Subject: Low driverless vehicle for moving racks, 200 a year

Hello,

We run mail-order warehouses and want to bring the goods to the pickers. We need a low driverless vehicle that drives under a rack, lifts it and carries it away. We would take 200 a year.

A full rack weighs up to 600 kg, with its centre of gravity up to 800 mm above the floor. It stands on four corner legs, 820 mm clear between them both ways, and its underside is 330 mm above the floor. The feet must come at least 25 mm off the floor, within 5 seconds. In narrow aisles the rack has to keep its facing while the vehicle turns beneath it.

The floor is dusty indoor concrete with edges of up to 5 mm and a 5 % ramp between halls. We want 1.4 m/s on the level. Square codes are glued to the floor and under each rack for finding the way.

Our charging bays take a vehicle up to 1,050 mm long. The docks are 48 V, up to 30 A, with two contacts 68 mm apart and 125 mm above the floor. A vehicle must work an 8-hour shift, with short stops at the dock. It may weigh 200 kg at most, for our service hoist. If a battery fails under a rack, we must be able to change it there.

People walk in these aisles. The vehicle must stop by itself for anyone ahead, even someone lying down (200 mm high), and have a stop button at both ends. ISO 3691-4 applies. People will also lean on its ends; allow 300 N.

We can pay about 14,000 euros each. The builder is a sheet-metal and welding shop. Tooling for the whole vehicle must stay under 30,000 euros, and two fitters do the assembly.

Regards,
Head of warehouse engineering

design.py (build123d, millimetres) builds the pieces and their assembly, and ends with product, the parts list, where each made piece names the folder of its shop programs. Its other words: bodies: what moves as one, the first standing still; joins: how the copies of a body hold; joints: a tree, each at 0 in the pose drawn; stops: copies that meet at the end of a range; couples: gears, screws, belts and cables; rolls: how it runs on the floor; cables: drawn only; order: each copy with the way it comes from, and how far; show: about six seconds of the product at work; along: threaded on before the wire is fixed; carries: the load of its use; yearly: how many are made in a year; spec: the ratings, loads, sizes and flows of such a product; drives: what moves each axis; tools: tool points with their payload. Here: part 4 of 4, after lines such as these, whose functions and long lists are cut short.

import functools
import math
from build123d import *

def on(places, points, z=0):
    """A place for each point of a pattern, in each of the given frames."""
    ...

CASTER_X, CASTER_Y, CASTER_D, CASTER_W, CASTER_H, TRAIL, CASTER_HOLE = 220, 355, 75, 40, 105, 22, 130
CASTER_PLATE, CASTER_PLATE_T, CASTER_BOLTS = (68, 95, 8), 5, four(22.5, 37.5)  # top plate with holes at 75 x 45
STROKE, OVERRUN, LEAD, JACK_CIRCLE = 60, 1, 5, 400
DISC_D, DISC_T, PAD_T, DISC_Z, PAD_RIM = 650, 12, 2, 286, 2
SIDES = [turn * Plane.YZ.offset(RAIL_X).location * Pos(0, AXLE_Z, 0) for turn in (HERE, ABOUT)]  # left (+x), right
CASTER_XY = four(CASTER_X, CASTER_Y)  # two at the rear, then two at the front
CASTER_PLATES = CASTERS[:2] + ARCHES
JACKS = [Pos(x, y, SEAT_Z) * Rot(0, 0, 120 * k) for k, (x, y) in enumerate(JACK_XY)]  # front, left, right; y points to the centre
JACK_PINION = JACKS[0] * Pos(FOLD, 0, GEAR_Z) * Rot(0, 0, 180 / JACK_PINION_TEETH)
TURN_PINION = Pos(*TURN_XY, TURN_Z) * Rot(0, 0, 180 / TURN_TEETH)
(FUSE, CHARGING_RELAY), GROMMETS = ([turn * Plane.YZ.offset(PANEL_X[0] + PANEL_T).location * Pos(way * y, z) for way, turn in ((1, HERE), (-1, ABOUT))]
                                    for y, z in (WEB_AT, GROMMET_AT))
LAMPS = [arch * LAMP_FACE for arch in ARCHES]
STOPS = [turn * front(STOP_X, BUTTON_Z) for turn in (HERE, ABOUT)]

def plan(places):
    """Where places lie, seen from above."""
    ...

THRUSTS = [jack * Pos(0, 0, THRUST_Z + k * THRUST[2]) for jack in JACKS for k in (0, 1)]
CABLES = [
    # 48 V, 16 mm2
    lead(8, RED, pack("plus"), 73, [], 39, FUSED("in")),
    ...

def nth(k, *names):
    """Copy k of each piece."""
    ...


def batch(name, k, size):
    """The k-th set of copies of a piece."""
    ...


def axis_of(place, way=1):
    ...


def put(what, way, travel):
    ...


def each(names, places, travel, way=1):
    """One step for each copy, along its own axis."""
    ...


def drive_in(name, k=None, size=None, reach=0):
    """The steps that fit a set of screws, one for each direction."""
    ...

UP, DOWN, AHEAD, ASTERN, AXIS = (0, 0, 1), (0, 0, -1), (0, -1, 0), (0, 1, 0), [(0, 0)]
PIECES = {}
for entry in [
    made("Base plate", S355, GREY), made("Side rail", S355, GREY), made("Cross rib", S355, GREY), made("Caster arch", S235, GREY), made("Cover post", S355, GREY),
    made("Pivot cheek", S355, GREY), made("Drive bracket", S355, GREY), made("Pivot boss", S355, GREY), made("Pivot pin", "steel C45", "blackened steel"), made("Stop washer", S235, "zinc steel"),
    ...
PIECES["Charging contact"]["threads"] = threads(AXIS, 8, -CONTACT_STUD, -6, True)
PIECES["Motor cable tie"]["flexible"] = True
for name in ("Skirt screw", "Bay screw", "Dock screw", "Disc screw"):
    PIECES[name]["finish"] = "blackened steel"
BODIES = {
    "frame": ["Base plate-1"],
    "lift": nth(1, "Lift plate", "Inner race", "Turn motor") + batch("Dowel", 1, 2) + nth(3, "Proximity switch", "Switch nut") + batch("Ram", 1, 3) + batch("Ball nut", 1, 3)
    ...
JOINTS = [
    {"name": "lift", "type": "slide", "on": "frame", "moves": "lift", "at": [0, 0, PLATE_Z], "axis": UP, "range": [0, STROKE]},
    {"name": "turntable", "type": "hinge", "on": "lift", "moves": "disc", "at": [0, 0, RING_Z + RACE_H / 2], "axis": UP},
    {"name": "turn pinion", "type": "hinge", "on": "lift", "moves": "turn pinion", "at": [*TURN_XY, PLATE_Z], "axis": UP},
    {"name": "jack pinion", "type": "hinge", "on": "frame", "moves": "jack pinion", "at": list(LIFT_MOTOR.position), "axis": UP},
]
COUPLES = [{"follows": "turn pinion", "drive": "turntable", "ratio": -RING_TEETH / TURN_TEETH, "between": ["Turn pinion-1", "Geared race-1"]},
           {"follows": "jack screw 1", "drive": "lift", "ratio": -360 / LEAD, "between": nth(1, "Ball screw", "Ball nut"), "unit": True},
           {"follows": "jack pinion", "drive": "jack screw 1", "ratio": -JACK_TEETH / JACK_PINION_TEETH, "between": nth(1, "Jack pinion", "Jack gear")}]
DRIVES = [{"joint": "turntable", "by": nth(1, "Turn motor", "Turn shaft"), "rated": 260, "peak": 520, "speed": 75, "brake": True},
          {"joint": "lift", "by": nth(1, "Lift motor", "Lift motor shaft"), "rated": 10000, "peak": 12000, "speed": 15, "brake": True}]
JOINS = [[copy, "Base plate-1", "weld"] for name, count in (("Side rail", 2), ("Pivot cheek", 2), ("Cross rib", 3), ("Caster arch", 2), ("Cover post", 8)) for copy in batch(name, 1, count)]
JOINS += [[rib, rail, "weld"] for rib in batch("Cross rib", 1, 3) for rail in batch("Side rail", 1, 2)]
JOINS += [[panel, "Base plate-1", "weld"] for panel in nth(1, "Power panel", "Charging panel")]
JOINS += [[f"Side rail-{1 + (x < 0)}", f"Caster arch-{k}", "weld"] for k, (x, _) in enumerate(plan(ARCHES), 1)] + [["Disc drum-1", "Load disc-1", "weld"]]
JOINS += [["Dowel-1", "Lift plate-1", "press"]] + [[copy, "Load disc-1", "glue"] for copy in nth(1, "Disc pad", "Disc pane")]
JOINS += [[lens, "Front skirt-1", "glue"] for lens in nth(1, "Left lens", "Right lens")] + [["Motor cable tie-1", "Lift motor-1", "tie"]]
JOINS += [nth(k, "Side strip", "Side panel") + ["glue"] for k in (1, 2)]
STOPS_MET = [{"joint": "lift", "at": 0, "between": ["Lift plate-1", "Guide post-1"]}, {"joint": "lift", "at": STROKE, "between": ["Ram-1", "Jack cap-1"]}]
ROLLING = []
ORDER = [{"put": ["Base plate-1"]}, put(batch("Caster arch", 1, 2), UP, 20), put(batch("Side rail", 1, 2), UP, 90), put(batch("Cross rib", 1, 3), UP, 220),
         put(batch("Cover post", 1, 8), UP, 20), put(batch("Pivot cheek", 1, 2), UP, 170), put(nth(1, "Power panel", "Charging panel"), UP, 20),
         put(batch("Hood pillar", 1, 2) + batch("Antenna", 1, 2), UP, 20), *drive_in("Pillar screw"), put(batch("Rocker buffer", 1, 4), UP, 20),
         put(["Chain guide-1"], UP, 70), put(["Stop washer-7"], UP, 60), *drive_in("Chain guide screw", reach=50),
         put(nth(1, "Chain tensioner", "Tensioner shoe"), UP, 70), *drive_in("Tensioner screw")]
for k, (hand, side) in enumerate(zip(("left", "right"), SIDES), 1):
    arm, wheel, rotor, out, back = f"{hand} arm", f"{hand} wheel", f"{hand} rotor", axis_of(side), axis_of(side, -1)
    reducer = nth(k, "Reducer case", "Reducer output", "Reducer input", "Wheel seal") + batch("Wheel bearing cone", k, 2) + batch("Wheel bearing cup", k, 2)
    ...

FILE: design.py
for k, ((x, y), carrier) in enumerate(zip(CASTER_XY, ("left arm", "right arm", "frame", "frame")), 1):
    swivel, wheel = f"caster swivel {k}", f"caster wheel {k}"
    BODIES |= {swivel: nth(k, "Caster fork"), wheel: nth(k, "Caster wheel")}
    JOINTS += [{"name": swivel, "type": "hinge", "on": carrier, "moves": swivel, "at": [x, y, CASTER_H - 14], "axis": UP},
               {"name": wheel, "type": "hinge", "on": swivel, "moves": wheel, "at": [x, y + TRAIL, CASTER_D / 2], "axis": [1, 0, 0]}]
    ROLLING.append([wheel, f"Caster wheel-{k}"])
    ORDER.append(put(nth(k, "Caster head", "Caster fork", "Caster wheel"), DOWN, 110))
    for copy, (a, b) in zip(batch("Caster screw", k, 4), plan(on([CASTER_PLATES[k - 1]], CASTER_BOLTS))):  # those behind the axle are put in past the wheel, which swivels aside for the key
        ORDER.append({"put": [copy], "path": [[0, 0, -14], [math.copysign(18, a - x), 0, 0], [0, 0, -CASTER_H]]} if b - y > TRAIL else put([copy], DOWN, CASTER_H + 14))

ORDER += [
    *each(batch("Grommet", 1, 2), GROMMETS, 15), put(nth(1, "Isolator", "Isolator knob"), AHEAD, 50), put(["Charging inlet-1"], AHEAD, 50), *drive_in("Isolator screw", reach=45),
    put(["Tap fuse-1"], AHEAD, 10), *drive_in("Tap screw"), *each(nth(1, "Fuse holder", "Charging relay"), (FUSE, CHARGING_RELAY), 60), *drive_in("Panel screw"),
    put(["Contactor-1"], UP, 210), *drive_in("Contactor screw"),
    {"group": "cameras", "steps": [{"put": ["Camera bridge-1"]}, put(["Camera-1"], UP, 10), put(["Camera-2"], (1, 0, 0), 90), *drive_in("Camera screw")]},
    put(["@cameras"], UP, 150), *drive_in("Bridge screw"),
]
for k in range(1, 5):
    JOINS.append([*nth(k, "Bush", "Guide post"), "press"])
    ORDER.append({"group": f"guide {k}", "steps": [{"put": nth(k, "Guide post")}, put(nth(k, "Bush"), UP, 35)] + (
        [put(batch("Proximity switch", 1, 2), ASTERN, 20), put(batch("Switch nut", 1, 2), ASTERN, 40)] if k == 4 else [])})
    ORDER += [put([f"@guide {k}"], UP, 200), *drive_in("Guide screw", k, 3)]

ORDER.append({"group": "lift motor", "steps": [{"put": nth(1, "Lift motor", "Lift motor shaft")}, put(["Pinion key-1"], JACK_PINION.x_axis.direction, 30),
                                               put(["Jack pinion-1"], DOWN, 30), put(["End washer-1"], DOWN, 10), *drive_in("End screw")]})
for k, jack in enumerate(JACKS, 1):
    screw = f"jack screw {k}"
    base, hub = nth(1, "Jack case", "Jack gear") if k == 1 else nth(k - 1, "Jack foot", "Sprocket sleeve")
    BODIES[screw] = nth(k, "Ball screw", "Sprocket", "Gear key", "Gear nut") + batch("Screw bearing inner", k, 2) + [hub]
    JOINTS.append({"name": screw, "type": "hinge", "on": "frame", "moves": screw, "at": list(THRUSTS[2 * k - 1].position), "axis": UP})
    if k > 1:
        COUPLES.append({"follows": screw, "drive": "jack screw 1", "between": [f"Sprocket-{k}", "Sprocket-1"], "belt": "Chain-1"})
    JOINS.append([*nth(k, "Wiper", "Jack cap"), "press"])
    ORDER += [
        {"group": f"ram {k}", "steps": [{"put": nth(k, "Ball screw", "Ball nut")}, put(nth(k, "Ram"), UP, 110), *drive_in("Ball nut screw", k, 4)]},
        {"group": f"cap {k}", "steps": [{"put": nth(k, "Jack cap")}, put(nth(k, "Wiper"), UP, 10)]},
        {"group": f"jack {k}", "steps": [
            {"put": nth(k, "Jack tube")},
            put(nth(2 * k, "Screw bearing inner", "Screw bearing outer"), DOWN, 30), put(nth(2 * k - 1, "Screw bearing inner", "Screw bearing outer"), DOWN, 20),
            put([f"@ram {k}"], UP, 180), put([f"@cap {k}"], UP, 60), *drive_in("Cap screw", k, 3), put(nth(k, "Gear key"), jack.x_axis.direction, 40),
            put([base], DOWN, 45), *drive_in("Tube screw", k, 4), put([hub], DOWN, 45), put(nth(k, "Sprocket"), DOWN, 25), put(nth(k, "Gear nut"), DOWN, 15),
            *([put(["@lift motor"], UP, 40), *drive_in("Lift motor screw")] if k == 1 else [])]},
        put([f"@jack {k}"], UP, 210), *drive_in("Case screw", k, 4),
    ]

# The chain is wound through the front case while the rams are free. With the rams set to one height on a gauge, it is drawn round the two
# standing rear sprockets and joined, and the tensioner's pin is pulled
ORDER.append({"put": ["Chain-1"], "in_place": "threaded"})

for k, lamp in enumerate(LAMPS, 1):
    JOINS += [[standoff, f"Lamp bracket-{k}", "press"] for standoff in batch("Standoff", k, 4)]
    ORDER += [
        {"group": f"lamp {k}", "steps": [{"put": nth(k, "Lamp bracket")}, put(batch("Standoff", k, 4), axis_of(lamp, -1), 10)]},
        put([f"@lamp {k}"], axis_of(lamp), 20), *drive_in("Lamp screw", k, 2), put(nth(k, "Lamp board"), axis_of(lamp), 10), *drive_in("Board screw", k, 4),
    ]

ORDER += [
    {"group": "drive tray", "steps": [
        {"put": ["Drive tray-1"]}, put(["Scanner bay-1"], AHEAD, 20), *drive_in("Bay screw"), put(["Scanner-1"], AHEAD, 80), *drive_in("Scanner screw"),
        put(["Safety relay-1", "Braking resistor-1", *batch("Servo drive", 1, 2)], UP, 200), *drive_in("Drive screw")]},
    put(["@drive tray"], UP, 240), *drive_in("Tray screw"),
    put(nth(1, "Computer", "Busbar block", "Converter"), UP, 210), *drive_in("Computer screw"),
    put(batch("Cable duct", 1, 2), UP, 80), *drive_in("Duct screw"),
    put(batch("Spacer", 1, 4), UP, 10), put(["IO board-1"], UP, 200), *drive_in("Board screw", 3, 4), {"put": ["Motor cable tie-1"], "in_place": "tied"},
    {"group": "turn motor", "steps": [{"put": nth(1, "Turn motor", "Turn shaft")}, put(["Turn key-1"], TURN_PINION.x_axis.direction, 40)]},
    {"group": "lift", "steps": [
        {"put": ["Lift plate-1"]}, put(["@turn motor"], DOWN, 50), *drive_in("Turn motor screw"),
        put(["Proximity switch-3"], DOWN, 45), put(["Switch nut-3"], UP, 30), put(batch("Dowel", 1, 2), UP, 15),
        put(nth(1, "Inner race", "Geared race"), UP, 35), *drive_in("Race screw"),
        put(["Turn pinion-1"], UP, 45), put(["Pinion washer-1"], UP, 10), *drive_in("Pinion screw")]},
    # The plate is laid on the levelled rams, and screwed to them and to the rods where they stand
    put(batch("Guide rod", 1, 4), UP, 125), put(["@lift"], UP, 100), put(batch("Stop washer", 1, 4), UP, 10), *drive_in("Rod screw"), *drive_in("Ram screw"),
    put(["Battery-1"], ASTERN, 300), *drive_in("Battery screw"),
    {"group": "charging block", "steps": [{"put": ["Charging block-1"]}, put(batch("Charging contact", 1, 2), ASTERN, 35), put(batch("Contact nut", 1, 2), AHEAD, 20)]},
    {"group": "hatch", "steps": [
        {"put": ["Battery hatch-1"]}, put(["@charging block"], ASTERN, 30), *drive_in("Dock screw"), put(batch("Ring lug", 1, 2), AHEAD, 15), put(batch("Contact nut", 2, 2), AHEAD, 15)]},
    put(["@hatch"], ASTERN, 100), *drive_in("Hatch screw"),
    {"group": "disc", "steps": [{"put": ["Load disc-1"]}, put(nth(1, "Disc drum", "Disc pane"), DOWN, 10), *drive_in("Home flag"), put(["Disc pad-1"], UP, 10)]},
    put(["@disc"], UP, 85), *drive_in("Disc screw"),
    *each(batch("Side panel", 1, 2), SIDES, 20), *each(batch("Side strip", 1, 2), SIDES, 30), *drive_in("Skirt screw", 2, 8), put(batch("Hood beam", 1, 2), UP, 25), put(["Hood-1"], UP, 120), *drive_in("Hood screw"),
]

for k, (end, out, back) in enumerate((("Front", AHEAD, ASTERN), ("Rear", ASTERN, AHEAD)), 1):
    JOINS += [[f"{end} apron-1", f"{end} skirt-1", "glue"], [f"Bumper-{k}", f"{end} skirt-1", "glue"]]
    stop_out, stop_back = axis_of(STOPS[k - 1]), axis_of(STOPS[k - 1], -1)
    steps = [{"put": [f"{end} skirt-1"]}, put([f"{end} apron-1"], out, 60), put(nth(k, "Bumper"), out, 170),
             put(nth(k, "Stop switch", "Stop button"), stop_out, 55), put([("Button plate-1", "Stop plate-1")[k - 1]], stop_back, 55), put(nth(k, "Stop nut"), stop_back, 55)]
    if end == "Front":
        steps += [put(nth(1, "Left lens", "Right lens"), back, 190), put(batch("Button bezel", 1, 3), stop_out, 10),
                  put(batch("Push button", 1, 3), stop_out, 30), put(batch("Button nut", 1, 3), stop_back, 30)]
    ORDER += [{"group": f"{end} cover", "steps": steps}, put([f"@{end} cover"], out, 200), *drive_in("Skirt screw", k, 4)]

product = {
    "name": "Rack-lifting guided vehicle",
    "yearly": 200,
    "pieces": PIECES,
    "bodies": BODIES,
    "joins": JOINS,
    "joints": JOINTS,
    "stops": STOPS_MET,
    "couples": COUPLES,
    "drives": DRIVES,
    "rolls": {"along": AHEAD, "wheels": ROLLING},
    "tools": [{"on": "Disc pad-1", "at": [0, 0, DISC_Z + DISC_T + PAD_T], "payload_kg": 600}],
    "carries": [{"on": ["Disc pad-1"], "newtons": 5900}],
    # Rails
    #   48 V, 80 A: battery > fuse > isolator > main contactor with precharge > busbar block > two twin servo drives, fused 40 A each; minus straight to the busbar block
    #   54 V, 30 A: charging contacts > charging relay, both poles open until docked > the battery's first fused charging port
    #   54 V, 15 A: inlet for a hand charger > the battery's second charging port; it needs no power on board, and wakes a flat pack
    #   24 V, 6 A: isolator's tap > 10 A fuse on the tap itself > 2.5 mm2 (3.4 A) > converter, whatever the main contactor does.
    #     Its first output (2.3 A) > IO board J1; behind its 3.15 A fuse the computer (J2) and the safety relay (J3), behind 1 A the rest.
    #     Its second output (2 A) > drive 1 > drive 2, for their logic, the encoders and the four brakes
    #   12 V, 0.7 A: computer > both cameras, over their data cables;  5 V, 0.5 A: the IO board's regulator > its controller and CAN driver
    # Motors: each has one orange cable for its phases, 24 V brake and encoder, from a drive channel of 20 A, 60 A peak, with a brake output
    #   drive 1: right wheel (19 A, 45 A peak) and turntable (11 A, 22 A peak);  drive 2: left wheel, lift (6 A, limited to 7) and the braking resistor for the whole rail
    #   CAN, grey: computer > IO board (J2) > drive 2 (J4) > drive 1, and IO board (J5) > battery; the chain goes on to the safety relay with safe stop and torque-off
    # Stop circuit, yellow: front and rear stop button, front and rear bumper and the scanner's two outputs each have an input of the safety relay
    #   scanner: the warning field slows the vehicle, and the protective field starts a safe stop 1: the drives ramp down at 0.8 m/s2, then the torque goes off and
    #     the brakes close at rest. The contactor stays in, and the vehicle goes on by itself 2 s after the field is clear
    #   stop buttons and bumpers: the same ramp, but after it the relay also drops the main contactor, and stays off until the reset button is pressed
    #   reset, the middle button: two cores of its own to the relay's test output and monitored reset input, which acts on press and release. No software can reset the relay
    #   side strips: the left one is in series with the front bumper, and the right one with the rear bumper
    #   speed limits: 1.4 m/s in the drives, 0.6 m/s from 2 m before a ramp's crest until the last wheels are over it, and 0.1 m/s at the corners in turns on the spot
    #   The vehicle reverses only onto its dock, at 0.1 m/s, from which it stops in 11 mm, inside the bumper's travel. While the third button is held, the drives open the wheel brakes
    # Sensors: scanner and cameras > computer (blue); aerials > computer; lower limit, upper limit and turntable home > IO board J9, J10, J11 (black)
    #   chain tensioner's switch > IO board J14 (black); when it opens, lift and vehicle stop
    # IO board: start and brake release buttons on J12 and J13; it only reads the safety relay's state (J3).
    #   Transistors switch the charging relay's coil (J6), the lamp boards (J7, J8) and the buzzer. There is no fan.
    #   Each kind of lead has its own JST series or pin count, and sockets that take the same plug have the same pin-out. Each CAN socket (J2, J4, J5) has a TVS array beside it.
    # Battery change: isolator off; rear cover off (four screws; the stop button and the bumper unplug at their backs); hatch off (four screws and its two dead leads);
    #   then the pack's plugs and its two screws. Hood, isolator, fuses, contactor and relay stay in place, and the main fuse is reached from the side with only the rear cover off
    "cables": CABLES,
    "order": ORDER,
    "show": [{"light": True, "seconds": 0.3}, {"move": {"roll": 400}, "seconds": 1.3}, {"move": {"lift": STROKE}, "seconds": 1.3},
             {"move": {"turntable": 180}, "seconds": 1.6}, {"move": {"roll": 0}, "seconds": 1.2}, {"move": {"lift": 0}, "seconds": 1}],
    "spec": {"size": [None, None, DISC_Z + DISC_T + PAD_T], "grams": 170000, "volts": 48, "run_hours": 8},
}
